Subject: Rescue submersible for our submarine flotilla

We run a naval rescue service and need a crewed submersible that docks on a sunken submarine's escape hatch and brings her people out dry. We will take one boat a year, starting with one. Sailors will maintain it aboard the rescue ship, weeks from any yard.

Our submarines may lie as deep as 650 m and listed up to 40° in any direction. The boat must stay level while people cross. Each trip carries three crew and 20 rescued, some lying on stretchers at first. The air in the wreck may be at up to 5 bar absolute, and the rescued must stay at that pressure while the crew stays at 1 bar.

The seat round the submarine's hatch is a flat machined ring, 1,300 mm inside and 1,850 mm outside, which bears 60 MPa. The hatch has a 25 mm bail in its middle, good for a 20 kN pull.

The boat should make 2.5 knots ahead, hover, and move straight sideways and up or down over the hatch. Before docking it must clear wreckage of up to 20 kg, out to 2 m from where its handling gear is mounted. We want ten hours of mixed work on one charge. The ship's charger serves 240 V batteries.

The ship's crane lifts 50 t. The boat's bay is 13.5 m long, 3.6 m wide and 6 m high.

If all main power fails, the crew must be able to let go of the wreck and surface by hand. If they are still held down, the three of them need 60 hours of breathable air, light and a telephone.

Please tell us plainly where the design is tight.

Regards,
Head of Submarine Rescue

**Design reasoning**

**What 650 m and a listing wreck ask for**

I design for 720 m, a tenth deeper than asked. The sea then presses with 1,025 × 9.81 × 720 = 7.24 MPa. There are four main load cases: the hull dived, the skirt pumped dry on the wreck, the rescue room at 6 bar absolute, and the crane lift.

Twenty people at 80 kg add 1.6 t while the boat hangs weightless, so it must give up as much water as they come aboard.

**One cylinder for 23 people**

Spheres resist pressure best. But a sphere 2.1 m inside has about 4.1 m of bench edge, less two doorways of 0.7 m, which seats six. Twenty people need four spheres and the crew a fifth: 11 m at 2.2 m each. Bow and tail add 2.7 m, which makes 13.7 m, too long for the bay.

I take one cylinder, 2,180 mm across and 9.5 m long, with round heads. A dished bulkhead with a hatch parts the rescue room from the control room. Four 2 m benches give each of 20 people 400 mm.

The shell is grade 2 titanium, 50 mm thick. Hoop stress is 7.24 × 1,065 / 50 = 154 MPa against 275 MPa yield. Sixteen T-frames hold it round. S355 steel at the same share of its yield would be about 40 mm thick and 5.5 t heavier. A 550 MPa steel could be lighter, but it would rust in flooded spaces that nobody can reach to paint. Titanium needs no paint to survive there.

**Tilting the skirt, not the boat**

The boat's weight acts an estimated 390 mm below its buoyancy. Pitching it 40° takes 42.4 t × 9.81 × 0.39 × sin 40° = 104 kN m, or 1.7 t of water moved 8 m along the tilted hull, and the passengers would slide off the benches. A fixed angled skirt suits only one list.

So the skirt is two wedges of a sphere on two slewing rings. The joint between them slopes 22.5°. Half a turn of the lower wedge tilts the face by 45°, and the upper joint points that tilt any way.

The face is 1,400 mm inside and 1,750 mm outside, which leaves 50 mm for missing the seat's centre. A soft lip stands 15 mm proud and makes the first seal. The pump then lowers the pressure inside, and the sea presses two metal lands on to the seat: 7.24 MPa × π × 0.79² = 14.2 MN over 0.419 m², or 34 MPa on average.

The sea loads each joint square to its own plane, whatever the tilt. The larger ring is worst: 7.24 × π × 0.942² = 20.2 MN against its 25 MN thrust face. A 0.2 mm gap closes under load, so the force passes through flat faces and not the race. Twelve pairs of 35 mm ribs carry it on to the well.

Each joint has a 400 N m hydraulic motor with a brake and a 23-tooth pinion. Through 268 teeth the lower one gives 4,660 N m before losses, and is rated at 4,400. The lower wedge weighs about 1.2 t. Even with its centre 300 mm off the axis, which leans 22.5°, it asks 1,200 × 9.81 × 0.3 × sin 22.5° = 1.4 kN m; the rest is for seals and current. At the peak of 5,300 N m the tooth force is 6.6 kN, and root stress is 6,600 / (50 × 6 × 0.333) = 66 MPa in nitrided 17-4PH.

An 18 kN winch inside lets a self-latching grab down on the bail and hauls the boat on to the seat. On a level wreck, two hydraulic legs steady the bow; they reach 45 mm below the lip.

**Two lids facing opposite ways**

The sea seats the docking hatch at the well's foot. The rescue room's air seats the lower hatch at its top. Air trapped between them would push the docking lid open on the way up: with 6 bar absolute shut in, it is 5 bar over at the surface, which on 0.396 m² is 198 kN, and its three dog rollers hold 7 kN each. A relief valve therefore vents the well to the sea from 0.1 bar over. A switch proves the lower hatch shut before the computers accept an order to rise.

**Hovering and moving**

A single screw with a rudder cannot steer at rest. Two propellers in ducts that swing ±30° can. Each gives an estimated 2.2 kN at 450 rpm. Drag is about 3.4 kN at 3.2 knots, so 2.1 kN at 2.5 knots. Each 55 N m motor drives through a 4:1 gearbox, for 210 N m rated. If the full 2.2 kN acted at the duct's far lip, 390 mm from the pivot, steering would need 860 N m; the actuator gives 1,500.

Tunnels at bow and stern push sideways, and two upright ones lift, with about 1 kN each. All six thrusters use the same oil-filled motor pod, so the ship carries one kind of spare motor. The oil is kept just above sea pressure, so the shaft seals never see the depth.

**Two arms for the wreckage**

Each arm measures 440 + 1,010 + 770 = 2,220 mm from the shoulder; its elbow always keeps a bend of 21°, so it reaches about 2,200 mm. A 25 kg load at full stretch takes 540 N m there. With the arm's own weight I estimate 1,550 N m, against a rated 1,600. At the wrist the load takes 184 N m of 350. The fingers close with about 2.2 kN. Dowels carry the torque at each drive's output flange. Their holes are reamed through the mating part, so those parts stay marked pairs.

**Energy, water and lines**

Four oil-filled 60 V, 400 Ah lead-acid boxes in series hold 96 kWh. They weigh 5 t, low in the keel, where the weight keeps the boat upright. Lithium would save about 4 t, most of which would return as ballast. Bench tanks, a bilge tank and two capsules give up 1.8 t of water for the rescued.

Cables outside run in oil-filled hoses and enter through three bolted plates of six penetrators. Every pipe has a stop valve at the hull. Lines to the turning skirt lie in a tray as a rolling loop.

**Building a single boat**

At one a year, most of the boat is plate: cut, rolled and welded. The hull's aft head is spun and its bow head pressed. Pressing is kept for shapes that rolls cannot make, such as the bow cap, sponson ends and skirt wedges. Propellers are cast in bronze. Welding distorts seats, so the hatch lids' rims carry 3 mm of stock and the skirt adapter 5 mm, machined off afterwards.

The cabin outfit slides in before the heads are welded on. Trunk, penetrators and outer hull follow, then the tunnel thrusters, the skirt, the stern planes with the main propellers, the legs and the arms. Foam, batteries, pumps and bottles go in last. Batteries come out through keel doors, deck units through a bolted panel. The capsules draw out sideways to free the skirt's screws.

**Check against the brief**

- Depth 650 m: met by calculation at 720 m: the worst spot, a penetrator seat's bore edge, takes 275 × 720 / 900 = 220 MPa of 275, and between frames the shell would yield near 275 × 50 / 1,065 = 13 MPa, long before it could buckle elastically, near 50; to be proved by a test dive.
- List 40°: met, 45° with the hull level, if the boat lies across the slope. A long flat deck that rises ahead or astern would meet keel or belly.
- Seat: met for size, not yet shown for pressure. 34 MPa of 60 is the average, but the skirt's shell, at 752 mm radius, stands nearer the inner land (722.5) than the outer (855). The inner one takes 103 / 132.5 of 14.2 MN on 0.204 m², or 54 MPa. With a width of 25 mm it would press with 91 MPa, so it is 45 mm wide, at the gasket's expense; the gasket's shorter lip is 6 mm thick at its root, to stay soft. But the shell leans in 32° at its foot, which tips the flange on to this land. That must be worked out before release, and the flange stiffened if the land passes 60 MPa; how evenly it presses is to be tested.
- Bail, 20 kN: not yet safe. The winch peaks at 1,550 / 0.079 = 19.6 kN before the boat's surge, so it needs a clutch that slips below 20.
- 20 rescued and three crew: met only when all sit, at a narrow 400 mm each. Missed with stretchers: there are no fittings for them, and one laid on a bench takes five seats. It needs stretcher racks that cost no seats; the room may have to grow by up to 1 m, as the bay has 1.3 m to spare.
- 5 bar: not yet shown for the rescued. The room is meant for 6, with its own air flasks, and its bulkhead's dish takes 0.5 × 1,800 / (2 × 25) = 18 MPa; but the flat plate round the hatch bends, and must be worked out before it is welded in. Its hatches are worked by hand from inside, so a crewman who tends them shares that pressure. That misses your 1 bar: may he decompress with the rescued? He then needs a seat in there too, besides their 20.
- 2.5 knots, hovering, and moving straight sideways, up or down: to be tested.
- Wreckage, 20 kg at 2 m: to be tested, with little torque to spare at full stretch; if the arm comes out heavier, its shoulder needs a bigger actuator.
- Ten hours: to be tested. It allows 9.6 kW on average; full power ahead empties the battery in under five hours. What your mixed work draws is still to be added up.
- 240 V charging: met, through a shore socket.
- Crane, 50 t: met for mass once the flooded spaces have drained, so the lift out of the water must be slow; the lifting eyes still need a stress sum and a proof load. Nominal mass is 39 t, but my weight account gives 40.2 t, and 42.4 t with crew and water. A room 1 m longer would displace 1.025 × π × 1.09² = 3.8 t more and must weigh as much more: 46.2 t, to be checked with the water that stays in the casing.
- Bay: met; about 12.2 m over the stowed arms, 3.26 m over the stern planes, 5.33 m from lip to mast.
- Upkeep aboard ship: missed for the cabin floors and bilge tank, which cannot leave through the 660 mm hatches. Both must be made in pieces that can; where to cut them, and how the pieces join and hold what stands on them, is still to be worked out. Batteries, pumps and thruster pods unbolt, which is to be tested.
- Escape without power: missed from the control room alone; the rest is provided for, to be tested. A hand wheel floods the skirt, but it is in the rescue room, so someone there must turn it. The control room's hand pump must also work a second flood valve, by a new way through the shell, as all 18 penetrators are taken. The valve's place on the skirt's roof and its hose's way past the ribs are still to be worked out. Its handle must be sealed until the wreck's hatch and the docking lid are reported shut, or the sea would burst in on those crossing. In the control room a hand pump cuts the rope or drops an 850 kg weight for 7.2 kN of lift, and a hand valve blows the tanks.
- 60 hours for three: to be tested. The emergency battery gives 80 W; fans, lamps and telephones take 73 W with the computers off. The crew needs 180 man-hours of absorbent, and each scrubber's cartridge is specified for 200. At 40 g of carbon dioxide an hour that is 8 kg; at 0.65 kg held by each kilogram it takes 12.3 kg of lithium hydroxide, or about 31 l in a 40 l canister. The crew's oxygen, 3 × 60 × 25 l = 4.5 m³, comes from two bottles that hold 10 m³. With 20 rescued aboard, their two oxygen bottles hold 10 m³, only about 20 hours at 25 l/h each; their scrubber needs 400 man-hours of absorbent to match, so the rescue room needs one spare cartridge, which isn't in the model yet.

Other weak spots:

- The relief valve is sized for the well alone. The hand blow and drop weight bypass the hatch switch on purpose, so the crew must shut the lower hatch first. Both handles stand under sealed guards, side by side, and on the hand pump is a lamp that the hatch switch lights straight from the emergency battery; if it stays dark, the crew must ask the rescue room by telephone.
- On a 900 m proof dive I expect the after penetrator seat's bore edge to just reach yield; that seat needs a thicker ring before it is welded in, and the edge must be gauged.
- The wrist hoses bend to about three diameters, their limit; their loop must be made wider.
- The arms have no outer stops beyond their yaw range; these must be added before release.

**A hull not ready to be closed**

The model that follows has no stretcher racks, no crewman's seat in the rescue room and no second flood valve, and its floors and bilge tank are each in one piece. All hold up its release: the racks' layout, the room's length, your answer on the crewman and the second flood valve's way in before the shell is rolled, floors, bilge tank and racks before the heads go on, the valve and its sealed handle before anyone dives.

design.py (build123d, millimetres) builds the pieces and their assembly, and ends with product, the parts list, where each made piece names the folder of its shop programs. Its other words: bodies: what moves as one, the first standing still; joins: how the copies of a body hold; joints: a tree, each at 0 in the pose drawn; stops: copies that meet at the end of a range; loops: pins that close a linkage; couples: gears, screws, belts and cables; cables: drawn only; order: each copy with the way it comes from, and how far; show: about six seconds of the product at work; yearly: how many are made in a year; spec: the ratings, loads, sizes and flows of such a product; drives: what moves each axis; tools: tool points with their payload; balances: it walks, flies, swims or balances; tolerances: datums, sizes and fits that matter, by piece. Part 1 of 7:

FILE: design.py
"""Hull plating is drawn in the boat's own frame, as a yard lofts it; machined pieces stand on their own origins."""

import functools
import math
from contextlib import contextmanager

from build123d import *


TITANIUM = "titanium grade 2"
STAINLESS, ALUMINIUM, ALU_SHEET, BRONZE = "stainless steel 316", "aluminium 6061-T6", "aluminium 5052-H32", "phosphor bronze"
RED, GREY, DARK, BRIGHT = "#f5402a paint", "light grey paint", "#38383a paint", "stainless steel"

GAP = 0.15  # fitting gap of a welded seam
PLATE = 6  # outer plating
FACET = 6  # degrees from one conical course of a large dome to the next
FACING, RING_FACING = 3, 5  # stock on the seal faces of the hatches and of the skirt's rings, which comes off after welding
PITCH = {3: 0.5, 4: 0.7, 5: 0.8, 6: 1, 8: 1.25, 10: 1.5, 12: 1.75, 16: 2, 20: 2.5}  # ISO 261 coarse
CLEAR = {3: 3.4, 4: 4.5, 5: 5.5, 6: 6.6, 8: 9, 10: 11, 12: 13.5, 16: 17.5, 20: 22}  # ISO 273 medium
HEAD = {3: 5.5, 4: 7, 5: 8.5, 6: 10, 8: 13, 10: 16, 12: 18, 16: 24, 20: 30}  # ISO 4762

# Pressure hull
AXIS_Z, HULL_R = 2900, 1090
HULL_T = 50  # 154 MPa of hoop stress under the 7.24 MPa of the working depth, 720 m
HULL_AFT, HULL_FWD = 3110, 10430  # centres of the two heads
STRAKE_SEAMS = (5360, 7700)
HULL_IN = HULL_R - HULL_T
FRAME_X = (3200, 3600, 4000, 4400, 4800, 5200, 5600, 5950, 6240, 7370, 7840, 8930, 9250, 9750, 10050, 10350)
FRAME_WEB, FRAME_FLANGE, FRAME_T, FRAME_IN = 30, 80, 25, 925
BULKHEAD_X, BULKHEAD_R, BULKHEAD_T = 7420, 1800, 25
SKIRT_X, TRUNK_X = 6800, 8385
TRUNK_R, TRUNK_T, TRUNK_FOOT, TRUNK_TOP = 395, 40, 3800, 5080
WELL_R, WELL_T, WELL_TOP = TRUNK_R, TRUNK_T, 2120  # the lower trunk
SLEEVE_R, TRUNK_SLEEVE, WELL_SLEEVE = TRUNK_R + 100, 400, 305  # forged rings frame the two openings: 190 MPa at most at 720 m, and 240 on the proof dive to 900 m
PORT_R, SAIL_PORT_Z = 90, 4871
BOW_PORTS = ((0.38, -0.52, -0.77), (0.38, 0.52, -0.77), (0.66, 0, -0.75))  # ways from the bow head's centre
FEED_AT = ((6950, 1), (9500, 1), (9500, -1))  # penetrator plates: x, and in the hull's crown (1) or bottom
FEED_R, FEED_DEEP = 180, 160  # their seats
FEED_PROUD = (FEED_DEEP - HULL_T) / 2
FLOOD_AT, FLOOD_HIGH = (500, 386), 120  # the skirt's flood valve: its place from the skirt's axis, and the height of its coupling
FLOOD_LEAN, HULL_BOSS = 16, (25, 100)  # its spindle leans by so many degrees, to stand square on the shell; a boss's radius and length
BOSSES = {"flood": (SKIRT_X + FLOOD_AT[0], FLOOD_LEAN), "skirt": (SKIRT_X + FLOOD_AT[0], -16), "air": (SKIRT_X + FLOOD_AT[0], -22), "sea": (8550, -14), "cutter": (8650, -14)}  # x, degrees to port of the bottom
FIXTURE_SCREWS = [(-25, 0), (25, 0)]  # in the crown of each frame, for lamps, gauges and cable clips
TAIL = ((10, 0), (14, 30), (30, 62), (60, 92), (2080, 925), (2260, 990), (2450, 1035), (2640, 1064), (2820, 1081))  # x, radius

# Deck casing, fin and bow fairing
DECK_Z, DECK_HALF, DECK_EDGE_R, DECK_FLANGE = 4435, 770, 25, 90
FIN_X, FIN_END, FIN_HALF, SHOULDER_X, BOW_X = 42, 2700, 245, 5200, 9500
AFT_LEAN, SIDE_LEAN = 6, 12
KNUCKLE_Z, CHIN_Z, BOW_SWEEP_R, NOSE_R = 3620, 2590, 6800, 690
PANEL_X = (4150, 6500)  # the deck panel that comes off
VENT_D, VENT_Z = 40, 4210
VENTS = ((3420, 3990), (3640, 4080), (3780, 4120), (4010, 4160), (4130, 4170), *((x + k, VENT_Z) for x in (4490, 4880, 5330, 5770, 6290, 6810, 7360, 7770, 8270, 8760, 9160) for k in (0, 120)),
         (9620, 4190), (9750, 4150), (9960, 4060), (10080, 4000), (10180, 3930))
AIR_HOLE_D, AIR_HOLE_RISE = 10, 115  # a small hole stands over each vent of the straight run, and their row goes on into the bow
FIN_SEAM_Z, FIN_STRAP_X, FIN_STRAP = 3995, (70, 2260), (24, 4)
TUNNEL_R, BOW_TUNNEL_R, TUNNEL_T = 235, 205, 10
BOW_TUNNEL, AFT_TUNNEL = (11405, 3765), (3263, 1476)  # x, z
SAIL_AFT, SAIL_TOP = 6607, 5152
SAIL_WINDOW = ((6900, -25), (7520, -190), (7520, 190), (6900, 25))
ANTENNA_X = 7350
SONAR_X, SONAR_R, SONAR_BODY = (3460, 9782), 170, 120

# Sponsons
SPONSON_Y, SPONSON_Z, SPONSON_R, SPONSON_AFT, SPONSON_FWD = 845, 3580, 570, 4400, 9200
SPONSON_TAIL = ((2950, 0), (2965, 70), (3020, 150), (3125, 240), (3270, 330), (3430, 405), (3600, 465), (3800, 515), (4000, 547), (4200, 565), (4400, 570))
SPONSON_NOSE = ((9200, 570), (9400, 562), (9600, 540), (9800, 500), (9950, 445), (10100, 368), (10300, 225), (10480, 70), (10540, 0))
LIFT_POD_Z = 3700
LIFT_X, LIFT_Y, LIFT_TOP, LIFT_CUT = 7340, 1168, 4085, 22  # vertical tunnels, with the slope of their mouths
TOW_NOTCH, PORT_NOTCH, NOTCH_Z = (9825, 10100), (3450, 4950), 3480

# Keel
KEEL_HALF, KEEL_SHOULDER, KEEL_END = 845, 4495, 9500
SKEG_Z, KEEL_KNEE, KEEL_AFT_Z, KEEL_FWD_Z = 2118, 2270, 1175, 1085
RECESS_X, RECESS_Z = (6060, 7495), 1445
SKIRT_ROOM = (900, 985)  # the end walls stand back behind the side plates, so that the skirt can turn
TOE_X, TOE_Y, TOE_R, CLEFT_X = 10170, 420, 280, 10180
BELLY = ((3420, 1175), (3830, 920), (4500, 635), (5270, 425), (5900, 379))  # x, z of its bottom
BELLY_ROOM = 1100  # its end is hollowed to this radius, as the tilted skirt sweeps 1084
BELLY_PLAN, BELLY_LEAN = ((3420, 340), (5100, 630), (5900, 630)), 8  # x and half breadth at its top
DOOR_A, DOOR_B = (4510, 5870, 1215, 2130), (7750, 9470, 1110, 2200)  # x0, x1, z0, z1
DOOR_RISE, DOOR_BEVEL, DOOR_RIM = 100, 30, 32
DOOR_HOLE = 7  # M6, ISO 273 coarse
DOOR_SLOTS = {DOOR_A: ((5190, 2000),), DOOR_B: ((8060, 2075), (8950, 2075))}
TANK_X, TANK_Y, TANK_Z, TANK_R, TANK_T = (6235, 7345), 805, 1795, 260, 15
TANK_SEAM, TANK_PORT_X, TANK_BOSS = 3, 7215, (25, 30, 2)  # the gap round a capsule; its port, and the boss's radius, length and rise
TANK_FEET_X, TANK_FOOT_T, TANK_SCREWS = (6290, 7300), 40, [(0, -60), (0, 10)]  # screwed to the recess's roof from below

FLOOR_T = 20  # also of the chin plate, which carries the arms
BOW_SLOT = (360, 44, DECK_Z - 62)  # the bow's vent: length, height, level
FLOOD_X, FLOOD_LONG, FLOOD_Z = (5300, 6100, 8300, 9300), 300, SPONSON_Z - 470  # flood ports under a sponson's after end, tank and nose
END_VENTS, END_VENT_D = ((5640, 4105), (5730, 4105), (9230, 4102), (9350, 4095)), 70  # from under the roof of its ends into the casing
BELLY_VENTS, FLOOR_FLOODS, SAIL_FLOODS, FLOOD_D = ((3650, 0), (4465, -380), (4465, 380)), ((9520, -170), (9520, 170)), ((7300, 0), (7600, 0)), 150
LIMBER_X, LIMBER_R = (4700, 5950, 7620, 9300), 20  # they let the air out of the keel
MANHOLE_X, MANHOLE, MANHOLE_RIM = 2650, (600, 420), 40  # in the keel's sole
CONE_OPENINGS = ((2350, 180, 450), (2350, 0, 300), (1300, 180, 150), (1300, 0, 150))  # inside skeg and fin, for water, air, cables and a man: x, degrees from the top, diameter
LAMP_WELL, LAMP_TILT = (11650, 11850, 190), 45  # the bow floods, and its camera looks out, through the chin plate: x from and to, half breadth
SCANNER_X, SOUNDER_X = 11540, 9640  # the search sonar under the chin plate, and the echo sounder under the keel
CHARGE_AT, CHARGE_R = (3650, -520), 30  # the charging socket
TANK_ENDS = (5780, 9150)  # the sponsons' bulkheads
BLOW_AT, BLOW_PORT, BLOW_FEET = (6250, 4085), 50, 45  # vent and blow valve at the top of each tank
LEAD_D, LIFT_LEAD, TUNNEL_LEAD, ARM_LEAD = 40, (LIFT_X, 3580), 440, (-130, 200)  # ways for cables, none of them through a tank
TAIL_LEAD_D = 25
HOSE_LEAD, MOTOR_LEAD, STRUT_LEAD, AERIAL_LEAD = 1165, 1235, 1150, 6900  # x of the ways for cables
PLANE_LEADS = ((HOSE_LEAD, TAIL_LEAD_D), (MOTOR_LEAD, LEAD_D))  # through the tail cone and the nacelles, inside the stern planes: x, diameter

# Fittings
EYES = ((3468, -251), (3468, 251), (9785, -570), (10040, 570))  # the lifting eyes
EYE_LONG, EYE_HIGH, EYE_T = 380, 180, 50
LUG_X, LUG_Z, LUG_T = (2905, *(3950 + 850 * k for k in range(8))), 2555, 20
EAR_T, EAR_WIDE, EAR_FOOT, EAR_BEND, EAR_LEAN = 10, 190, 40, 30, 50
MAST_X, MAST_TOP, MAST_R, SAIL_MAST_FOOT = 3922, 5385, 24, 5020
RAIL_X, RAIL_Z, STRAKE_X = (7950, 8915), 4385, (3560, 10060)
STRAKE_BUTT = 6800  # the rubbing strake is welded up from two lengths
BOW_EYE, TOW_EYES = (11380, 3272), ((9850, 73), (10055, 73))  # x, z; x, degrees from the top
SAIL_HANDLE_Z, AERIAL_DROP = 4940, 30

# Hatches and viewports
HATCH_BORE, COAMING_T, LID_R, LID_T, LID_RISE = 330, 40, 375, 50, 90  # 190 MPa at the lid's boss, at 720 m but for the top one's lid
HINGE_X, HINGE_Z, HINGE_Y, HINGE_T, HATCH_OPEN = 420, 45, 62, 16, 100
HATCH_SEAL_R, DOG_R, SPINDLE_R = 355, 320, 28
WINDOW_R, WINDOW_T, WINDOW_RIM, SEAT_DEEP, PORT_PROUD = 60, 45, 10, 85, 14

# Skirt
WEDGE, WEDGE_Z, WEDGE_RISE = 22.5, 660, 165  # slope and height of the sloping joint, which tilts the face by 45 degrees; the upper sphere's centre above it
WEDGE_X = 45  # that joint lies so far ahead of the upper one, so that the two shells bear on each other
UPPER_R, LOWER_R, SKIRT_T = 920, 915, 50
SWIVEL_Z, RING_H, SEAT_T = 1360, 60, 20 - FACING  # middle of the upper joint
SWIVEL_RING, WEDGE_RING = (665, 765, 830), (820, 930, 1010)  # bore, race and rim of the two slewing rings
MODULE, TOOTH_FACE, PINION_TEETH, SWIVEL_TEETH, WEDGE_TEETH = 6, 50, 23, 212, 268
FACE_R, FACE_BORE, FACE_Z = 875, 700, (15, 35, 85)  # the docking face: lands, groove and flange above the gasket's lip
LAND_R, LIP_R, GASKET_CLAMP = (745, 835), 790, (793, 831, 8)  # the groove, the lip's edge, and the bore, rim and thickness of the ring that holds the gasket
FACE_LEVEL = 55  # of the gasket's lip, above the base line from which all heights are measured
EDGE_RING, TONGUE = (650, 815, 50), (722, 12, 6)  # on top of the upper sphere: bore, rim and thickness; the swivel ring's tongue: radius, width and height

# Thrusters and stern gear
POD_R, STATOR_R, POD_LONG, SHAFT_R, POD_BOLT_R = 75, 62, 325, 12.5, 48
POD_Y, NACELLE_R, NACELLE_BORE, NACELLE_X, GEARBOX_LONG, MAIN_RATIO = 775, 95, 80, (700, 1270), 120, 4
DUCT_X, DUCT_T, DUCT_BOSS = 557, 25, (365, 436)
DUCT_LINE = ((392, -143), (399, -90), (400, -30), (400, 60), (396, 180), (389, 290), (380, 390))  # outside: radius, distance abaft the pivot
PLANE_HALF = 50
PLANE_PLAN = ((2030, 610), (1021, 1630), (296, 1630), (296, 1310), (900, 1310), (900, 300), (2030, 300))  # the cut-out lets the duct swing
HEAD_Z, HEAD_HALF, HEAD_FWD, STRUT = (3342, 3550), 90, (800, 960), (70, 120, 6)
STRUT_X, SKID_T = (865, 1120), 50
STRUT_FLOOD_D = 20

# Legs and arms
LEG_X, LEG_Y, LEG_BARREL, LEG_ROD, LEG_STROKE, FOOT_Z = 10250, 400, 90, 70, 620, 630
ARM_X, ARM_Y, ARM_Z, POST_R = 11510, 410, 2190, 70  # the shoulder's yaw axis, and the underside of its flange
SHOULDER, UPPER_ARM, FOREARM, ARM_TUBE_R = (50, -230), 440, 1010, 50
ARM_CANT, ELBOW_FOLD, WRIST_FOLD = 45, 141, 35  # degrees, as stowed
PALM_X, FINGER_PIVOT, FINGER_TIP, JAW_PIN, JAW_STROKE, FINGER_T = 200, (400, 92), 770, 28, 12, 20

CABIN_Z, CABIN_T, CABIN_HALF, BEARER, BEARER_LONG = 2236, 15, 635, 40, 2000
BENCH_X, BENCH_FRONT, BENCH_Z, BENCH_T = (2745, 4750), 470, 2630, 4
CONTROL_X, CONSOLE_X, CONSOLE_Y, CONSOLE_SIZE, CONSOLE_T, CONSOLE_FOOT = 8200, 10330, 400, (270, 400, 680), 5, 200  # an aisle leads between the consoles to the bow's viewports
SHELF_Z, SHELF_X, SHELF_WELDS = AXIS_Z + HULL_R + 0.02, (4150, 7850), (4500, 5050, 5600, 5950, 6280, 7400)
WEIGHT, WEIGHT_X, WEIGHT_BOLTS = (900, 400, 300), 5130, ((-300, 0), (300, 0))
CHUTE = (1040, 540)  # longer and wider than the weight's diagonals, so that it cannot wedge
BANK_Y, BANK_Z, BANK = 675, 1840, {"Aft": (4575, 5805, 140), "Fore": (7815, 9405, 163)}  # the rescue room's air flasks: x of their two necks, radius
TRIM_X, STOOL, TAIL_FOAM = 9850, (100, 10, 80), (200, 1100)
SPONSON_FOAM = (5600, NOTCH_Z + 40)  # its fore end and its underside
BALLAST_HIGH, BALLAST_AT, BALLAST_BOLTS = 190, [(x, y) for x in (9640, 9950) for y in (-480, 480)], ((0, -120), (0, 120))
UNITS = {  # name: length, breadth and height; the plate that it stands on, and where
    "Battery box": ((1240, 730, 520), {"keel sole": ((5190, -420), (5190, 420)), "keel floor": ((8420, -420), (8420, 420))}),
    "Drive box": ((520, 560, 330), {"keel sole": ((4100, 0),), "shelf": ((4500, 0),)}),
    "Hydraulic pack": ((360, 700, 340), {"keel floor": ((9240, -420),), "shelf": ((5050, 0),)}),
    "Skirt pump": ((360, 600, 400), {"keel floor": ((9240, 420),)}),
    "Air bottle": ((1000, 380, 370), {"shelf": ((7300, -420), (7300, 420))}),
    "Oxygen bottle": ((980, 260, 250), {"shelf": tuple((5910, y) for y in (-450, -150, 150, 450))}),
    "Scrubber": ((380, 380, 620), {"rescue floor": ((3000, 0),), "control floor": ((9050, 350),)}),
    "Emergency battery": ((380, 380, 420), {"control floor": ((9050, -350),)}),
    "Gas panel": ((300, 180, 700), {"rescue floor": ((7090, -535),), "control floor": ((8400, -450),)}),
    "Release pump": ((220, 160, 420), {"control floor": ((8720, -450),)}),
    "Crew seat": ((400, 400, 900), {"control floor": ((9750, 10 - CONSOLE_Y), (9750, CONSOLE_Y - 10), (8500, 350))}),
}

PIECES, SHAPES = {}, {}
LOW = (Align.CENTER, Align.CENTER, Align.MIN)
HIGH = (Align.CENTER, Align.CENTER, Align.MAX)
UP, DOWN, FWD, AFT, PORT, STBD = (0, 0, 1), (0, 0, -1), (1, 0, 0), (-1, 0, 0), (0, 1, 0), (0, -1, 0)
SIDES = (-1, 1)  # starboard, port


def listed(name, entry):
    def register(function):
        PIECES[name], SHAPES[name] = entry, functools.cache(function)
        return SHAPES[name]
    return register


def made(name, material, finish, **more):
    """Enters a piece that the shop makes in the parts list."""
    return listed(name, {"folder": name.lower().replace(" ", "_"), "material": material, "finish": finish, **more})


def bought(name, sold_as, finish, grams=None, **more):
    """Enters a bought piece in the parts list."""
    return listed(name, {"bought": sold_as, "finish": finish, **({"grams": grams} if grams else {}), **more})


def sin(degrees):
    return math.sin(math.radians(degrees))


def cos(degrees):
    return math.cos(math.radians(degrees))


def tan(degrees):
    return math.tan(math.radians(degrees))


def ring_of(count, radius, start=0):
    return [(radius * cos(start + 360 * k / count), radius * sin(start + 360 * k / count)) for k in range(count)]


def corners(x, y):
    return [(-x, -y), (x, -y), (x, y), (-x, y)]


def at(point, z=UP, x=None):
    """The place at a point, with its z and x axes along these ways."""
    return Location(Plane(point, x_dir=x or (PORT if abs(Vector(z).normalized().X) > 0.99 else Vector(z).cross(Vector(FWD)).cross(Vector(z))), z_dir=z))


def beside(line, by):
    """The parallel to a polyline, so far to its left, with square ends."""
    ways = [(Vector(b) - Vector(a)).normalized() for a, b in zip(line, line[1:])]
    lefts = [Vector(-w.Y, w.X) for w in ways]
    mitres = [lefts[0], *((a + b) / (1 + a.dot(b)) for a, b in zip(lefts, lefts[1:])), lefts[-1]]
    return [(p[0] + m.X * by, p[1] + m.Y * by) for p, m in zip(line, mitres)]


def meridian(radius, start, end):
    """Points (r, z) of a sphere between two angles from its pole."""
    steps = round(abs(end - start) / FACET)
    return [(radius * sin(a), radius * cos(a)) for a in (start + (end - start) * k / steps for k in range(steps + 1))]


def turned(outline, place=Location()):
    """An outline of points (r, z), revolved about the z axis of a place."""
    with BuildPart() as body:
        with BuildSketch(Plane(place * Plane.XZ.location)):
            Polygon(*outline, align=None)
        revolve(axis=Axis(place))
    return body.part


def prism(outline, plane, depth, both=False):
    with BuildPart() as body:
        with BuildSketch(plane):
            Polygon(*outline, align=None)
        extrude(amount=depth, dir=plane.z_dir, both=both)
    return body.part


def block(x0, x1, y0, y1, z0, z1):
    return Solid.make_box(x1 - x0, y1 - y0, z1 - z0, Plane((x0, y0, z0)))


def rod(radius, start, way, length):
    return Solid.make_cylinder(radius, length, Plane(at(start, way)))


def behind(point, normal):
    """All that lies behind a plane."""
    return Solid.make_box(30000, 30000, 15000, Plane(at(point, normal) * Pos(-15000, -15000, -15000)))


def trimmed(faces, less=(), within=()):
    """What is left of a plate's surface between its neighbours."""
    for solid in within:
        faces = [g for f in faces for g in ShapeList(f.intersect(solid) or []).faces()]
    for solid in less:
        faces = [g for f in faces for g in Compound([*f.cut(solid).faces()]).faces()]
    return [f for f in faces if f.area > 400]


def plated(faces, outward, thickness=PLATE):
    """Plate laid on these faces, with square edges as the torch cuts them; outward(point) tells the side."""
    solids = []
    for face in faces:
        point = face.outer_wire().position_at(0.3)
        way = math.copysign(thickness, face.normal_at(point).dot(Vector(outward(point))))
        solids.append(Solid.extrude(face, face.normal_at(point) * way) if face.geom_type == GeomType.PLANE else Solid.thicken(face, way))
    return solids[0].fuse(*solids[1:]) if solids[1:] else solids[0]


def swept(edges, way):
    return [Face.extrude(edge, way) for edge in edges]


def barrel(radius, start, way, length, seam=None):
    """A cylinder's surface."""
    return Solid.make_cylinder(radius, length, Plane(at(start, way, seam))).faces().filter_by(GeomType.CYLINDER)


def away_from(start, way):
    return lambda p: p - Vector(start) - Vector(way) * (p - Vector(start)).dot(Vector(way))


def tapped(size, points, depth, top=0, way=DOWN):
    """Thread entries for holes that start at these points of the plane z = top."""
    return [{"male": False, "d": size, "pitch": PITCH[size], "from": [x, y, top], "to": [x, y, top + way[2] * depth]} for x, y in points]


def mirrored(shape):
    with BuildPart() as twin:
        add(shape.mirror(Plane.XZ))
    return twin.part


def tap_room(size, depth):
    """A blind tapped hole below z = 0: the thread, and the drilled length under it."""
    core = (size - PITCH[size]) / 2
    return turned([(0, 0), (size / 2, 0), (size / 2, -depth), (core, -depth), (core, -depth - 3 * PITCH[size]), (0, -depth - 3 * PITCH[size])])


def sunk_room(size, depth):
    """A countersunk clearance hole below z = 0."""
    return turned([(0, 0), (1.12 * size + 0.1, 0), (CLEAR[size] / 2, CLEAR[size] / 2 - 1.12 * size - 0.1), (CLEAR[size] / 2, -depth), (0, -depth)])


def bored_room(size, depth, sink=None):
    """A counterbored clearance hole below z = 0."""
    wide, sink = HEAD[size] / 2 + 1, sink or size + 1
    return turned([(0, 0), (wide, 0), (wide, -sink), (CLEAR[size] / 2, -sink), (CLEAR[size] / 2, -depth), (0, -depth)])


def o_ring(bore, cord):
    """Drawn with eight sides."""
    return turned([(bore / 2 + cord / 2 + r, z) for r, z in ring_of(8, cord / 2)])


def groove_room(radius, width, depth):
    """A ring groove below z = 0."""
    return turned([(radius + u, v - depth / 2) for u, v in corners(width / 2, depth / 2)])


BATTERY_STUDS = [(-560, -329), (560, -329)]  # of a port battery


def unit_feet(name):
    length, breadth, _ = UNITS[name][0]
    feet = corners(length / 2 - 18, breadth / 2 - 25)
    return [*BATTERY_STUDS, *feet[2:]] if name == "Battery box" else feet


def feet_on(plate):
    return [(x + u, y + v * math.copysign(1, y)) for name, (_, stands) in UNITS.items() for x, y in stands.get(plate, ()) for u, v in unit_feet(name)]


LEG_SCREWS = ring_of(4, LEG_BARREL + 20, 45)


# ---------------------------------------------------------------- pressure hull
ALONG_HULL = at((0, 0, AXIS_Z), FWD, UP)
BOW_CENTRE = Vector(HULL_FWD, 0, AXIS_Z)
TAIL_RIM = (HULL_AFT - HULL_R * sin(FACET), HULL_R * cos(FACET) + GAP + PLATE)
TAIL_LINE = [(r, x) for x, r in (*TAIL, TAIL_RIM)]


@functools.cache
def hull_room(grow=GAP):
    """The room of tail cone, shell and bow head."""
    tail = beside([*TAIL_LINE[1:], (TAIL_RIM[1], HULL_AFT)], -grow)
    head = Solid.make_sphere(HULL_R + grow, Plane(at(BOW_CENTRE, FWD, UP)), angle1=0)
    return [turned([(0, tail[0][1] - 5), *tail, (0, HULL_AFT)], ALONG_HULL), rod(HULL_R + grow, (HULL_AFT, 0, AXIS_Z), FWD, HULL_FWD - HULL_AFT), head]


def strake(x0, x1, openings):
    """A rolled course of the shell; its long seam lies on the port side."""
    inside = trimmed(barrel(HULL_IN, (x0 + GAP, 0, AXIS_Z), FWD, x1 - x0 - GAP, PORT), [rod(r + GAP, (x, 0, AXIS_Z), way, 1500) for x, r, way in openings])
    with BuildPart() as shell:
        add(plated(inside, away_from((0, 0, AXIS_Z), FWD), HULL_T))
    return shell.part


def feed_openings(x0, x1):
    return [(x, FEED_R, (0, 0, way)) for x, way in FEED_AT if x0 < x < x1]


def boss_holes(x0, x1):
    """They are trepanned when the course is rolled: where each starts on the inside, and its way."""
    ways = [(x, Vector(0, sin(turn), -cos(turn))) for x, turn in BOSSES.values() if x0 < x < x1]
    return [(Vector(x, 0, AXIS_Z) + way * (HULL_IN - 1), way) for x, way in ways]


def with_boss_holes(course, x0, x1):
    with BuildPart() as shell:
        add(course)
        add([rod(HULL_BOSS[0] + GAP, start, way, 2 * HULL_T) for start, way in boss_holes(x0, x1)], mode=Mode.SUBTRACT)
    return shell.part


def mid_course():
    return strake(*STRAKE_SEAMS, [(SKIRT_X, SLEEVE_R, DOWN), *feed_openings(*STRAKE_SEAMS)])


def fore_course():
    return strake(STRAKE_SEAMS[1], HULL_FWD - GAP, [(TRUNK_X, SLEEVE_R, UP), *feed_openings(STRAKE_SEAMS[1], HULL_FWD)])


@made("Aft strake", TITANIUM, RED)
def make_aft_strake():
    return strake(HULL_AFT, STRAKE_SEAMS[0], [])


@made("Mid strake", TITANIUM, RED)
def make_mid_strake():
    return with_boss_holes(mid_course(), *STRAKE_SEAMS)


@made("Fore strake", TITANIUM, RED)
def make_fore_strake():
    return with_boss_holes(fore_course(), STRAKE_SEAMS[1], HULL_FWD)


def dome_line(radius, skirt=0):
    """The meridian of a half sphere on z = 0; it ends in a short straight."""
    return [*meridian(radius, 0, 90)[:-1], (radius, 5), (radius, -skirt)]


def dome_form(radius, skirt=0):
    return turned([*dome_line(radius, skirt), (0, -skirt)])


def hemisphere(radius, wall):
    with BuildPart() as head:
        add(dome_form(radius))
        add(dome_form(radius - wall, 10), mode=Mode.SUBTRACT)
    return head.part


@made("Aft head", TITANIUM, RED)
def make_aft_head():
    return hemisphere(HULL_R, HULL_T)


BOW_HEAD_AT = at(BOW_CENTRE, FWD, UP)
HEAD_PORTS = [Plane(BOW_HEAD_AT).to_local_coords(BOW_CENTRE + Vector(way).normalized()) for way in BOW_PORTS]


@made("Bow head", TITANIUM, RED)
def make_bow_head():
    with BuildPart() as head:
        add(hemisphere(HULL_R, HULL_T))
        with Locations(*[at(way * HULL_R, way) for way in HEAD_PORTS]):
            Cylinder(PORT_R + GAP, 200, mode=Mode.SUBTRACT)
    return head.part


def ring(inner, outer, height):
    with BuildPart() as body:
        Cylinder(outer, height, align=LOW)
        Hole(inner)
    return body.part


@made("Frame web", TITANIUM, GREY)
def make_frame_web():
    return ring(FRAME_IN + FRAME_T + GAP, HULL_IN - GAP, FRAME_WEB)


def frame_hoop():
    return ring(FRAME_IN, FRAME_IN + FRAME_T, FRAME_FLANGE)


@made("Frame flange", TITANIUM, GREY)
def make_frame_flange():
    with BuildPart() as flange:
        add(frame_hoop())
        with Locations(*[at((0, FRAME_IN, FRAME_FLANGE / 2 + x), PORT) for x, _ in FIXTURE_SCREWS]):
            Cylinder(3, 3 * FRAME_T, mode=Mode.SUBTRACT)  # M6
    return flange.part


@made("Trunk", TITANIUM, RED)
def make_trunk():
    """The access trunk, which is also the round front of the sail."""
    ports = [rod(PORT_R + GAP, (0, 0, SAIL_PORT_Z), way, 600) for way in (FWD, PORT, STBD)]
    with BuildPart() as trunk:
        add(plated(trimmed(barrel(TRUNK_R - TRUNK_T, (0, 0, TRUNK_FOOT), UP, TRUNK_TOP - TRUNK_FOOT, AFT), ports), away_from((0, 0, 0), UP), TRUNK_T))
    return trunk.part


@made("Trunk sleeve", TITANIUM, GREY)
def make_trunk_sleeve():
    return ring(TRUNK_R + GAP, SLEEVE_R, TRUNK_SLEEVE)


TAIL_MANDREL = [(0, TAIL[0][0] + PLATE), *beside(TAIL_LINE, PLATE)[1:]]


def tail_radius(x):
    (r0, x0), (r1, x1) = next((a, b) for a, b in zip(TAIL_LINE, TAIL_LINE[1:]) if b[1] >= x)
    return r0 + (r1 - r0) * (x - x0) / (x1 - x0)


def tail_point(x, turn):
    """A point of the tail cone and its normal, in the cone's own frame; turn 0 is the top."""
    return Vector(tail_radius(x) * cos(turn), tail_radius(x) * sin(turn), x), Vector(cos(turn), sin(turn), tail_radius(x) - tail_radius(x + 1)).normalized()


CONE_HOLES = [*CONE_OPENINGS, *((x, turn, d) for x, d in PLANE_LEADS for turn in (90, -90))]


@made("Tail cone", TITANIUM, RED)
def make_tail_cone():
    with BuildPart() as cone:
        add(turned([*TAIL_LINE, *TAIL_MANDREL[::-1]]))
        for x, turn, d in CONE_HOLES:
            with Locations(at(*tail_point(x, turn))):
                Cylinder(d / 2, d, mode=Mode.SUBTRACT)
    return cone.part


# ---------------------------------------------------------------- deck casing, fin, bow fairing and sail (starboard pieces; port ones are twins)
def wall(start, end, lean=0, z=DECK_Z, inset=0):
    """The plane of a starboard wall through two points (x, half breadth) at height z; its normal points out."""
    along = Vector(end[0] - start[0], start[1] - end[1], 0).normalized()
    normal = along.cross(Vector(UP)) * cos(lean) + Vector(UP) * sin(lean)
    return Plane((start[0], -start[1], z), x_dir=along, z_dir=normal).offset(-inset)


FIN_TIP = (FIN_X, PLATE + GAP)
FIN_WALL = wall(FIN_TIP, (FIN_END, FIN_HALF))
AFT_WALL = wall((FIN_END, FIN_HALF), (SHOULDER_X, DECK_HALF), AFT_LEAN)
SIDE_WALL = wall((SHOULDER_X, DECK_HALF), (BOW_X, DECK_HALF), SIDE_LEAN)


def on_wall(plane, x, z):
    """The point of a wall at this station and height."""
    n, o = plane.z_dir, plane.origin
    return Vector(x, o.Y - (n.X * (x - o.X) + n.Z * (z - o.Z)) / n.Y, z)


def crease(aft, fwd, gap):
    """All that lies abaft and all that lies ahead of the crease between the inner faces of two walls."""
    line = aft.offset(-PLATE).intersect(fwd.offset(-PLATE))
    normal = line.direction.cross(Vector(PORT)).normalized()
    normal *= math.copysign(1, normal.X)
    return behind(line.position - normal * gap / 2, normal), behind(line.position + normal * gap / 2, -normal)


def wall_face(plane, outline):
    """The inner face of a flat wall, from its outline (x, z) as seen from the side."""
    return [Face(Wire.make_polygon([on_wall(plane.offset(-PLATE), x, z) for x, z in outline]))]


def holes_in(plane, spots, d):
    return [rod(d / 2, on_wall(plane, x, z) + plane.z_dir * 20, -plane.z_dir, 50) for x, z in spots]


def casing_side(plane, lean, x0, x1, within, holes=()):
    """A side of the casing, with its top edge bent over to the deck."""
    across = Plane(plane.origin - plane.x_dir * 2500, x_dir=plane.x_dir.cross(Vector(UP)), z_dir=-plane.x_dir)
    corner = (PLATE * tan(lean) - PLATE / cos(lean), -PLATE)
    with BuildLine() as section:
        FilletPolyline((-DECK_FLANGE, -PLATE), corner, (corner[0] + 1200 * tan(lean), -PLATE - 1200), radius=DECK_EDGE_R)
    faces = swept([across.from_local_coords(e) for e in section.edges()], plane.x_dir * 9000)
    with BuildPart() as side:
        add(plated(trimmed(faces, hull_room(0.02), within), lambda p: plane.z_dir + Vector(UP)))
        vents = [(x, z) for x, z in VENTS if x0 < x < x1]
        add(holes_in(plane, vents, VENT_D) + holes_in(plane, [(x, z + AIR_HOLE_RISE) for x, z in vents if x > SPONSON_AFT], AIR_HOLE_D) + list(holes), mode=Mode.SUBTRACT)
    return side.part


@made("Fin side", TITANIUM, RED)
def make_fin_side():
    top = DECK_Z - PLATE - GAP
    face = wall_face(FIN_WALL, [(FIN_X, AXIS_Z + 60), (FIN_END, AXIS_Z + 60), (FIN_END, top - 25), (FIN_END - 70, top - 25), (FIN_END - 70, top), (FIN_X, top)])
    with BuildPart() as side:
        add(plated(trimmed(face, hull_room(), [crease(FIN_WALL, AFT_WALL, 2)[0]]), lambda p: STBD))
    return side.part


@made("Fin strap", TITANIUM, RED)
def make_fin_strap():
    """It runs along the fin's side, and stiffens it."""
    with BuildPart() as strap:
        Box(FIN_STRAP_X[1] - FIN_STRAP_X[0], *FIN_STRAP, align=LOW)
    return strap.part


@made("Aft casing stbd", TITANIUM, RED)
def make_aft_casing_stbd():
    return casing_side(AFT_WALL, AFT_LEAN, FIN_END, SHOULDER_X, [crease(FIN_WALL, AFT_WALL, 2)[1], crease(AFT_WALL, SIDE_WALL, 2)[0], behind((0, -DECK_HALF + DECK_FLANGE + 900, 0), PORT)])


@made("Aft casing port", TITANIUM, RED)
def make_aft_casing_port():
    return mirrored(make_aft_casing_stbd())


def on_casing(s, x, z, face):
    """A place on the middle casing's outer (1) or inner (-1) face."""
    point = on_wall(SIDE_WALL.offset(PLATE * (face - 1) / 2), x, z)
    return at((x, -s * point.Y, z), (0, face * s * cos(SIDE_LEAN), face * sin(SIDE_LEAN)), FWD)


LIFT_GROMMET, BLOW_VALVE = ({s: on_casing(s, *point, face) for s in SIDES} for point, face in ((LIFT_LEAD, 1), (BLOW_AT, -1)))
BLOW_SCREWS = ring_of(4, BLOW_FEET, 45)


@made("Mid casing stbd", TITANIUM, RED)
def make_mid_casing_stbd():
    """It is also the ballast tank's inner wall."""
    ways = [(LEAD_D, LIFT_GROMMET[-1]), (BLOW_PORT, BLOW_VALVE[-1]), *((6, BLOW_VALVE[-1] * Pos(x, y)) for x, y in BLOW_SCREWS)]  # M6
    holes = [Solid.make_cylinder(d / 2, 40, Plane(place * Pos(0, 0, -20))) for d, place in ways] + holes_in(SIDE_WALL, END_VENTS, END_VENT_D)
    return casing_side(SIDE_WALL, SIDE_LEAN, SHOULDER_X, BOW_X, [crease(AFT_WALL, SIDE_WALL, 2)[1], behind((BOW_X - GAP, 0, 0), FWD)], holes)


@made("Mid casing port", TITANIUM, RED)
def make_mid_casing_port():
    return mirrored(make_mid_casing_stbd())


SONAR_SCREWS = ring_of(3, SONAR_R - 20)
DECK_PLANE = Plane.XY.offset(DECK_Z - PLATE)
DECK_TAPER = (DECK_HALF - FIN_HALF) / (SHOULDER_X - FIN_END)


def deck_half(x):
    """Half the breadth of the deck plating between the flanges of the sides."""
    return min(FIN_HALF + (x - FIN_END) * DECK_TAPER - (DECK_FLANGE + GAP) * math.hypot(1, DECK_TAPER), DECK_HALF - DECK_FLANGE - GAP)


def both_sides(half):
    return [*((x, -y) for x, y in half), *half[::-1]]


@made("Aft deck", TITANIUM, RED)
def make_aft_deck():
    step = FIN_END - 60
    outline = [FIN_TIP, (step, -on_wall(FIN_WALL, step, 0).Y), (step, deck_half(step)), (PANEL_X[0], deck_half(PANEL_X[0]))]
    with BuildPart() as deck:
        with BuildSketch(DECK_PLANE):
            Polygon(*both_sides(outline), align=None)
            with Locations((SONAR_X[0], 0)):
                Circle(SONAR_BODY + 1, mode=Mode.SUBTRACT)
            with Locations(*[(SONAR_X[0] + x, y) for x, y in SONAR_SCREWS]):
                Circle(3, mode=Mode.SUBTRACT)  # M6
        extrude(amount=PLATE, dir=UP)
    return deck.part


PANEL_SCREWS = [(x, y) for x, half in ((PANEL_X[0] + 30, 380), (sum(PANEL_X) / 2, 600), (PANEL_X[1] - 30, 600)) for y in (-half, -half / 3, half / 3, half)]


@made("Deck panel", TITANIUM, RED)
def make_deck_panel():
    with BuildPart() as deck:
        with BuildSketch(DECK_PLANE):
            Polygon(*both_sides([(x, deck_half(x) - 2) for x in (PANEL_X[0] + 2, SHOULDER_X + 10, PANEL_X[1] - 2)]), align=None)
            with Locations(*PANEL_SCREWS):
                Circle(CLEAR[10] / 2, mode=Mode.SUBTRACT)
        extrude(amount=PLATE, dir=UP)
    return deck.part


@made("Sail deck", TITANIUM, RED)
def make_sail_deck():
    with BuildPart() as deck:
        with BuildSketch(DECK_PLANE):
            Polygon(*both_sides([(x, deck_half(x)) for x in (PANEL_X[1], BOW_X - GAP)]), align=None)
            with Locations((TRUNK_X, 0)):
                Circle(TRUNK_R + GAP, mode=Mode.SUBTRACT)
            with Locations((AERIAL_LEAD, 0)):
                Circle(LEAD_D / 2, mode=Mode.SUBTRACT)
            with Locations(*SAIL_FLOODS):  # the sail vents round the hatch's lid
                Circle(FLOOD_D / 2, mode=Mode.SUBTRACT)
        extrude(amount=PLATE, dir=UP)
    return deck.part

KNUCKLE_HALF = DECK_HALF + (DECK_Z - KNUCKLE_Z) * tan(SIDE_LEAN)
BOW_FLAT = 10  # straight between the two rolled curves
SWEEP = math.degrees(math.acos((BOW_SWEEP_R - KNUCKLE_HALF) / math.hypot(BOW_SWEEP_R - NOSE_R, BOW_FLAT)) - math.atan2(BOW_FLAT, BOW_SWEEP_R - NOSE_R))  # each side's turn
NOSE_X = BOW_X + (BOW_SWEEP_R - NOSE_R) * sin(SWEEP) + BOW_FLAT * cos(SWEEP)


def bow_line(inset):
    """The bow's plan at the knuckle, from starboard round to port."""
    side = lambda a, s: (BOW_X + (BOW_SWEEP_R - inset) * sin(a), s * (KNUCKLE_HALF - BOW_SWEEP_R + (BOW_SWEEP_R - inset) * cos(a)))
    nose = lambda s: (NOSE_X + (NOSE_R - inset) * sin(SWEEP), s * (NOSE_R - inset) * cos(SWEEP))
    with BuildLine() as plan:
        for s in SIDES:
            ThreePointArc(side(0, s), side(SWEEP / 2, s), side(SWEEP, s))
            Line(side(SWEEP, s), nose(s))
        ThreePointArc(nose(-1), (NOSE_X + NOSE_R - inset, 0), nose(1))
    return plan.edges()


@functools.cache
def bow_form(inset, below=0):
    """The solid form of the bow cap: its section, swung along each side and round the nose."""
    def section(radius, depth):
        edge = radius - inset / cos(SIDE_LEAN)
        with BuildSketch() as face:
            Polygon((radius - depth, -below), (edge + below * tan(SIDE_LEAN), -below), (edge - rise * tan(SIDE_LEAN), rise), (radius - depth, rise), align=None)
            fillet(face.vertices().group_by(Axis.Y)[-1].sort_by(Axis.X)[-1], DECK_EDGE_R + PLATE - inset)
        return face.face()
    rise, centre = DECK_Z - KNUCKLE_Z - inset, Vector(BOW_X, BOW_SWEEP_R - KNUCKLE_HALF, KNUCKLE_Z)
    side = Solid.revolve(Plane(centre, STBD, AFT).from_local_coords(section(BOW_SWEEP_R, 1000)), SWEEP + 1, Axis(centre, UP)).rotate(Axis(centre, UP), -1)
    nose = Vector(NOSE_X, 0, KNUCKLE_Z)
    start = Plane(nose, (sin(SWEEP), -cos(SWEEP), 0), (-cos(SWEEP), -sin(SWEEP), 0))
    rib = start.from_local_coords(section(NOSE_R, NOSE_R))
    side = side.fuse(Solid.extrude(start.from_local_coords(section(NOSE_R, 1000)), start.z_dir * BOW_FLAT)) & behind((0, 0, 0), PORT)
    return side.fuse(side.mirror(Plane.XZ), Solid.revolve(rib, 180 - 2 * SWEEP, Axis(nose, UP)))


def bow_tunnel_room(grow):
    return rod(BOW_TUNNEL_R + grow, (BOW_TUNNEL[0], -1500, BOW_TUNNEL[1]), PORT, 3000)


BOW_HOLES = [*((x, z, VENT_D) for x, z in VENTS if x > BOW_X), *((x, VENT_Z + AIR_HOLE_RISE, AIR_HOLE_D) for x, _ in VENTS[-5:-1])]
BOW_VENTS = [((x, s * (KNUCKLE_HALF - (x - BOW_X) ** 2 / (2 * BOW_SWEEP_R) - (z - KNUCKLE_Z) * tan(SIDE_LEAN)), z), d) for x, z, d in BOW_HOLES for s in SIDES]


@made("Bow cap", TITANIUM, RED)
def make_bow_cap():
    with BuildPart() as cap:
        add(bow_form(0))
        add(bow_form(PLATE, 10), mode=Mode.SUBTRACT)
        split(bisect_by=Plane.YZ.offset(BOW_X))
        add(bow_tunnel_room(GAP), mode=Mode.SUBTRACT)
        with Locations((SONAR_X[1], 0, DECK_Z)):
            Cylinder(SONAR_BODY + 1, 40, mode=Mode.SUBTRACT)
            with Locations(*SONAR_SCREWS):
                Cylinder(3, 40, mode=Mode.SUBTRACT)  # M6
        with BuildSketch(Plane.YZ.offset(NOSE_X)):
            with Locations((0, BOW_SLOT[2])):
                SlotOverall(*BOW_SLOT[:2])
        extrude(amount=NOSE_R, mode=Mode.SUBTRACT)
        add([rod(d / 2, Vector(point) + Vector(STBD) * 30, PORT, 60) for point, d in BOW_VENTS], mode=Mode.SUBTRACT)
    return cap.part


@made("Bow apron", TITANIUM, RED)
def make_bow_apron():
    """Its edge is scribed to lie on the shell."""
    faces = swept([Pos(0, 0, CHIN_Z + GAP) * e for e in bow_line(PLATE)], (0, 0, KNUCKLE_Z - CHIN_Z - 2 * GAP))
    keep = trimmed(faces, [*hull_room(0), bow_tunnel_room(5), block(0, HULL_FWD + 200, -1200, 1200, 0, AXIS_Z)])
    with BuildPart() as apron:
        add(plated(keep, away_from((HULL_FWD, 0, 0), UP)))
    return apron.part


@made("Chin plate", TITANIUM, RED)
def make_chin_plate():
    with BuildPart() as plate:
        with BuildSketch(Plane.XY.offset(CHIN_Z - FLOOR_T)):
            with BuildLine():
                add(bow_line(0))
                Line((BOW_X, -KNUCKLE_HALF), (BOW_X, KNUCKLE_HALF))
            make_face()
            with Locations((HULL_FWD, 0)):
                Circle(math.sqrt(HULL_R**2 - (AXIS_Z - CHIN_Z) ** 2) + GAP, mode=Mode.SUBTRACT)
            split(bisect_by=Plane.YZ.offset(HULL_FWD))
            with Locations(*[(ARM_X + x, s * (ARM_Y + y)) for s in SIDES for x, y in ((0, 0), ARM_LEAD)]):
                Circle(LEAD_D / 2, mode=Mode.SUBTRACT)
            with Locations((LAMP_WELL[0], 0)):
                RectangleRounded(LAMP_WELL[1] - LAMP_WELL[0], 2 * LAMP_WELL[2], 20, align=(Align.MIN, Align.CENTER), mode=Mode.SUBTRACT)
            with Locations((SCANNER_X, 0)):
                Circle(6, mode=Mode.SUBTRACT)  # M12
        extrude(amount=FLOOR_T, dir=UP)
    return plate.part


SAIL_R = ((TRUNK_X - SAIL_AFT) ** 2 + (TRUNK_R - PLATE) ** 2) / (2 * (TRUNK_R - PLATE) - 2 * GAP)
SAIL_CENTRE = (TRUNK_X, SAIL_R - TRUNK_R + PLATE)
SAIL_MAST_X = SAIL_AFT - MAST_R + 1.4
SAIL_FWD = TRUNK_X - 105  # where the plating runs on to the trunk


def sail_point(x, outset=0):
    return (x, SAIL_CENTRE[1] - math.sqrt((SAIL_R + outset) ** 2 - (TRUNK_X - x) ** 2))


@made("Sail side", TITANIUM, RED)
def make_sail_side():
    arc = Edge.make_three_point_arc(*[(*sail_point(x), DECK_Z + GAP) for x in (SAIL_AFT + 3, 7500, SAIL_FWD)])
    with BuildPart() as side:
        add(plated(swept([arc], (0, 0, SAIL_TOP - PLATE - DECK_Z - 2 * GAP)), lambda p: STBD))
    return side.part


@made("Sail top", TITANIUM, RED)
def make_sail_top():
    with BuildPart() as top:
        with BuildSketch(Plane.XY.offset(SAIL_TOP - PLATE)):
            with BuildLine():
                edge = ThreePointArc(*[sail_point(x, PLATE) for x in (SAIL_AFT, 7500, SAIL_FWD)])
                mirror(edge, Plane.XZ)
                for x in (SAIL_AFT, SAIL_FWD):
                    Line(sail_point(x, PLATE), (x, -sail_point(x, PLATE)[1]))
            make_face()
            with Locations((TRUNK_X, 0)):
                Circle(TRUNK_R + GAP, mode=Mode.SUBTRACT)
            with Locations((SAIL_MAST_X, 0)):
                Circle(MAST_R + 0.05, mode=Mode.SUBTRACT)
            Polygon(*[(x + 40 * (1 if x < 7000 else -1), y * 0.7) for x, y in SAIL_WINDOW], align=None, mode=Mode.SUBTRACT)
        extrude(amount=PLATE, dir=UP)
    return top.part


@made("Sail collar", TITANIUM, RED)
def make_sail_collar():
    with BuildPart() as collar:
        with BuildSketch():
            with Locations((20, 0)):
                Circle(TRUNK_R + 65)
            Circle(TRUNK_R + GAP, mode=Mode.SUBTRACT)
            split(bisect_by=Plane.YZ.offset(-40))
        extrude(amount=50)
    return collar.part


# ---------------------------------------------------------------- sponsons: the ballast tanks, with free-flooding ends
ALONG_SPONSON = at((0, -SPONSON_Y, SPONSON_Z), FWD, PORT)


def sponson_form(line, inset):
    """The solid form of a sponson's end, run on 60 mm past its rim."""
    line = [(r, abs(x - line[0][0])) for x, r in line]
    outline = beside([*line, (line[-1][0], line[-1][1] + 60 + inset)], inset)
    slope = (outline[1][1] - outline[0][1]) / (outline[1][0] - outline[0][0])
    return [(0, outline[0][1] - outline[0][0] * slope), *outline[1:], (0, outline[-1][1])]


@functools.cache
def tail_form(inset):
    return turned(sponson_form(SPONSON_TAIL, inset), ALONG_SPONSON * Pos(0, 0, SPONSON_TAIL[0][0]))


@functools.cache
def nose_form(inset):
    return turned(sponson_form(SPONSON_NOSE[::-1], inset), at((SPONSON_NOSE[-1][0], -SPONSON_Y, SPONSON_Z), AFT, PORT))


def shell_room(grow=GAP):
    return rod(HULL_R + grow, (0, 0, AXIS_Z), FWD, 12000)


def inboard_of(plane, gap=GAP):
    return behind(plane.offset(gap).origin, plane.z_dir)


def notch(span):
    return block(*span, -2000, 0, 2000, NOTCH_Z)


def flood_ports(x0, x1):
    return [block(x, x + FLOOD_LONG, -2000, 0, 2000, FLOOD_Z) for x in FLOOD_X if x0 < x < x1]


def sponson_end(form, keep, less):
    with BuildPart() as end:
        add(form(0))
        add(form(PLATE), mode=Mode.SUBTRACT)
        for room in less:
            add(room, mode=Mode.SUBTRACT)
        add(keep, mode=Mode.INTERSECT)
    return end.part.solids().sort_by(SortBy.VOLUME)[-1]


@made("Sponson nose stbd", TITANIUM, RED)
def make_sponson_nose_stbd():
    cheek = prism([(9000, 0), *NOSE_SEAM, (11000, 0)], Plane.XY.offset(SPONSON_Z - 200), 1000)
    return sponson_end(nose_form, block(SPONSON_FWD + GAP, 11000, -2000, 5 - SPONSON_Y, 2000, 5000), [shell_room(), cheek, notch(TOW_NOTCH), *flood_ports(SPONSON_FWD, BOW_X)])


def bow_half(x, z):
    return KNUCKLE_HALF - BOW_SWEEP_R + math.sqrt(BOW_SWEEP_R**2 - max(x - BOW_X, 0) ** 2) - max(z - KNUCKLE_Z, 0) * tan(SIDE_LEAN)


def nose_seam(x, r):
    """Where the inner face of the nose meets the casing, in plan."""
    y = SPONSON_Y
    for _ in range(8):
        y = bow_half(x, SPONSON_Z + math.sqrt(max((r - 2 * PLATE) ** 2 * (r > 12) - (y - SPONSON_Y) ** 2, 0)))
    return (x, -y - 2.5)


NOSE_SEAM = [nose_seam(9000, SPONSON_R), *(nose_seam(x, r) for x, r in SPONSON_NOSE), nose_seam(11000, 0)]


@made("Sponson nose port", TITANIUM, RED)
def make_sponson_nose_port():
    return mirrored(make_sponson_nose_stbd())


@made("Sponson crown stbd", TITANIUM, RED)
def make_sponson_crown_stbd():
    """The upper half of the tail; the rubbing strake covers its seam."""
    return sponson_end(tail_form, block(2000, SPONSON_AFT - GAP, -2000, 0, SPONSON_Z + GAP, 5000), [shell_room(), inboard_of(AFT_WALL, 1.2)])


@made("Sponson crown port", TITANIUM, RED)
def make_sponson_crown_port():
    return mirrored(make_sponson_crown_stbd())


def sponson_heel(less):
    return sponson_end(tail_form, block(2000, SPONSON_AFT - GAP, -2000, -SPONSON_Y, 2000, SPONSON_Z), [shell_room(), *less])


@made("Sponson heel stbd", TITANIUM, RED)
def make_sponson_heel_stbd():
    return sponson_heel([])


@made("Sponson heel port", TITANIUM, RED)
def make_sponson_heel_port():
    return mirrored(sponson_heel([notch(PORT_NOTCH)]))


def lift_room(grow):
    return rod(TUNNEL_R + grow, (LIFT_X, -LIFT_Y, 2000), UP, 3000)


def sponson_shell(less):
    face = barrel(SPONSON_R - PLATE, (SPONSON_FWD, -SPONSON_Y, SPONSON_Z), AFT, SPONSON_FWD - SPONSON_AFT, PORT)
    casing = inboard_of(AFT_WALL, 2.5) & inboard_of(SIDE_WALL)
    keep = max(trimmed(face, [shell_room(), casing, lift_room(1.1), *flood_ports(SPONSON_AFT, SPONSON_FWD), *less]), key=lambda f: f.area)
    with BuildPart() as shell:
        add(plated([keep], away_from((0, -SPONSON_Y, SPONSON_Z), FWD)))
    return shell.part


@made("Sponson shell stbd", TITANIUM, RED)
def make_sponson_shell_stbd():
    return sponson_shell([])


@made("Sponson shell port", TITANIUM, RED)
def make_sponson_shell_port():
    return mirrored(sponson_shell([notch(PORT_NOTCH)]))


@made("Lift tunnel", TITANIUM, RED)
def make_lift_tunnel():
    """Its foot is cut to the hull, along which the jet leaves."""
    face = barrel(TUNNEL_R, (LIFT_X, -LIFT_Y, 3040), UP, 1300, PORT)
    mouth = behind((LIFT_X, -LIFT_Y, LIFT_TOP), (0, -sin(LIFT_CUT), cos(LIFT_CUT)))
    foot = behind((LIFT_X, -LIFT_Y, 3110), (0, -sin(LIFT_CUT), -cos(LIFT_CUT)))
    with BuildPart() as tube:
        add(plated(trimmed(face, [shell_room(), inboard_of(SIDE_WALL)], [mouth, foot]), lambda p: -away_from((LIFT_X, -LIFT_Y, 0), UP)(p), TUNNEL_T))
    return tube.part


@made("Bow tunnel", TITANIUM, RED)
def make_bow_tunnel():
    face = barrel(BOW_TUNNEL_R, (BOW_TUNNEL[0], -1000, BOW_TUNNEL[1]), PORT, 2000, DOWN)
    with BuildPart() as tube:
        add(plated(trimmed(face, [rod(LEAD_D / 2, (BOW_TUNNEL[0], TUNNEL_LEAD, BOW_TUNNEL[1]), UP, 400)], [bow_form(0, 200)]), lambda p: -away_from((BOW_TUNNEL[0], 0, BOW_TUNNEL[1]), PORT)(p), TUNNEL_T))
    return tube.part


# ---------------------------------------------------------------- keel
KEEL_TAPER = (KEEL_HALF - FIN_TIP[1]) / (KEEL_SHOULDER - FIN_X)
SKEG_WALL = wall(FIN_TIP, (KEEL_SHOULDER, KEEL_HALF))
KEEL_WALL = wall((KEEL_SHOULDER, KEEL_HALF), (KEEL_END, KEEL_HALF))


def keel_half(x):
    return min(FIN_TIP[1] + (x - FIN_X) * KEEL_TAPER, KEEL_HALF)


@made("Skeg side", TITANIUM, RED)
def make_skeg_side():
    outline = [(FIN_X, SKEG_Z + GAP), (KEEL_KNEE, KEEL_AFT_Z + GAP), (KEEL_SHOULDER, KEEL_AFT_Z + GAP), (KEEL_SHOULDER, AXIS_Z - 60), (FIN_X, AXIS_Z - 60)]
    mouth = rod(TUNNEL_R - TUNNEL_T + 2, (AFT_TUNNEL[0], -1000, AFT_TUNNEL[1]), PORT, 1000)
    with BuildPart() as side:
        add(plated(trimmed(wall_face(SKEG_WALL, outline), [*hull_room(), mouth]), lambda p: STBD))
    return side.part


def door_screws(door):
    x0, x1, z0, z1 = door
    return [(x0 + DOOR_RIM / 2 + (x1 - x0 - DOOR_RIM) * k / 3, z) for k in range(4) for z in (z0 + DOOR_RIM / 2, z1 - DOOR_RIM / 2)]


@made("Keel side", TITANIUM, RED)
def make_keel_side():
    top = AXIS_Z - math.sqrt((HULL_R + 0.05) ** 2 - (KEEL_HALF - PLATE) ** 2)
    aft, fwd = KEEL_AFT_Z + GAP, KEEL_FWD_Z + GAP
    with BuildPart() as side:
        with BuildSketch(Plane.XZ.offset(KEEL_HALF - PLATE)):
            Polygon((KEEL_SHOULDER + GAP, aft), (RECESS_X[0], aft), (RECESS_X[0], RECESS_Z), (RECESS_X[1], RECESS_Z), (RECESS_X[1], fwd),
                    (KEEL_END, fwd), (KEEL_END, top), (KEEL_SHOULDER + GAP, top), align=None)
            for x0, x1, z0, z1 in (DOOR_A, DOOR_B):
                with Locations(((x0 + x1) / 2, (z0 + z1) / 2)):
                    RectangleRounded(x1 - x0 - 2 * DOOR_RIM - 6, z1 - z0 - 2 * DOOR_RIM - 6, 20, mode=Mode.SUBTRACT)
            with Locations((sum(TANK_X) / 2, TANK_Z)):
                SlotCenterToCenter(TANK_X[1] - TANK_X[0], 2 * (TANK_R + TANK_SEAM), mode=Mode.SUBTRACT)
            for x0, x1 in ((TANK_FEET_X[0], TANK_FEET_X[0]), (TANK_PORT_X - 10, TANK_FEET_X[1])):  # the capsule's feet and port pass here
                with Locations(((x0 + x1) / 2, RECESS_Z + FLOOR_T)):
                    Rectangle(x1 - x0 + TANK_FOOT_T + 2 * TANK_SEAM, TANK_R, align=(Align.CENTER, Align.MIN), mode=Mode.SUBTRACT)
            with Locations(*[(x, top) for x in LIMBER_X]):
                Circle(LIMBER_R, mode=Mode.SUBTRACT)
            with Locations(*door_screws(DOOR_A), *door_screws(DOOR_B)):
                Circle(3, mode=Mode.SUBTRACT)  # M6
        extrude(amount=PLATE)
    return side.part


def toe_line(inset):
    """The plan of the keel's two toes, which house the legs, from starboard round to port."""
    half = beside([(KEEL_END + GAP, -KEEL_HALF), (TOE_X + TOE_R, -TOE_Y - TOE_R + 50), (TOE_X + TOE_R, -TOE_Y + TOE_R - 30), (CLEFT_X - 120, 0), (TOE_X + TOE_R, TOE_Y - TOE_R + 30)], inset)[:-1]
    half[0], half[-1] = (KEEL_END + GAP, half[0][1]), (half[-1][0], 0)
    with BuildLine() as plan:
        Polyline(*half, *[(x, -y) for x, y in half[-2::-1]])
        fillet([v for v in plan.vertices() if v.X > TOE_X], TOE_R - inset)
        fillet([v for v in plan.vertices() if abs(v.Y) < 1], 70 + inset)
    return plan.wire()


@made("Toe wall", TITANIUM, RED)
def make_toe_wall():
    line = Pos(0, 0, KEEL_FWD_Z) * toe_line(PLATE)
    def outward(point):
        return line.tangent_at(line.param_at_point(Vector(point.X, point.Y, KEEL_FWD_Z))).cross(Vector(UP)) * (1 if line.position_at(0).Y < 0 else -1)
    with BuildPart() as toes:
        add(plated(trimmed(swept(line.edges(), (0, 0, 1400)), hull_room(2)), outward))
    return toes.part
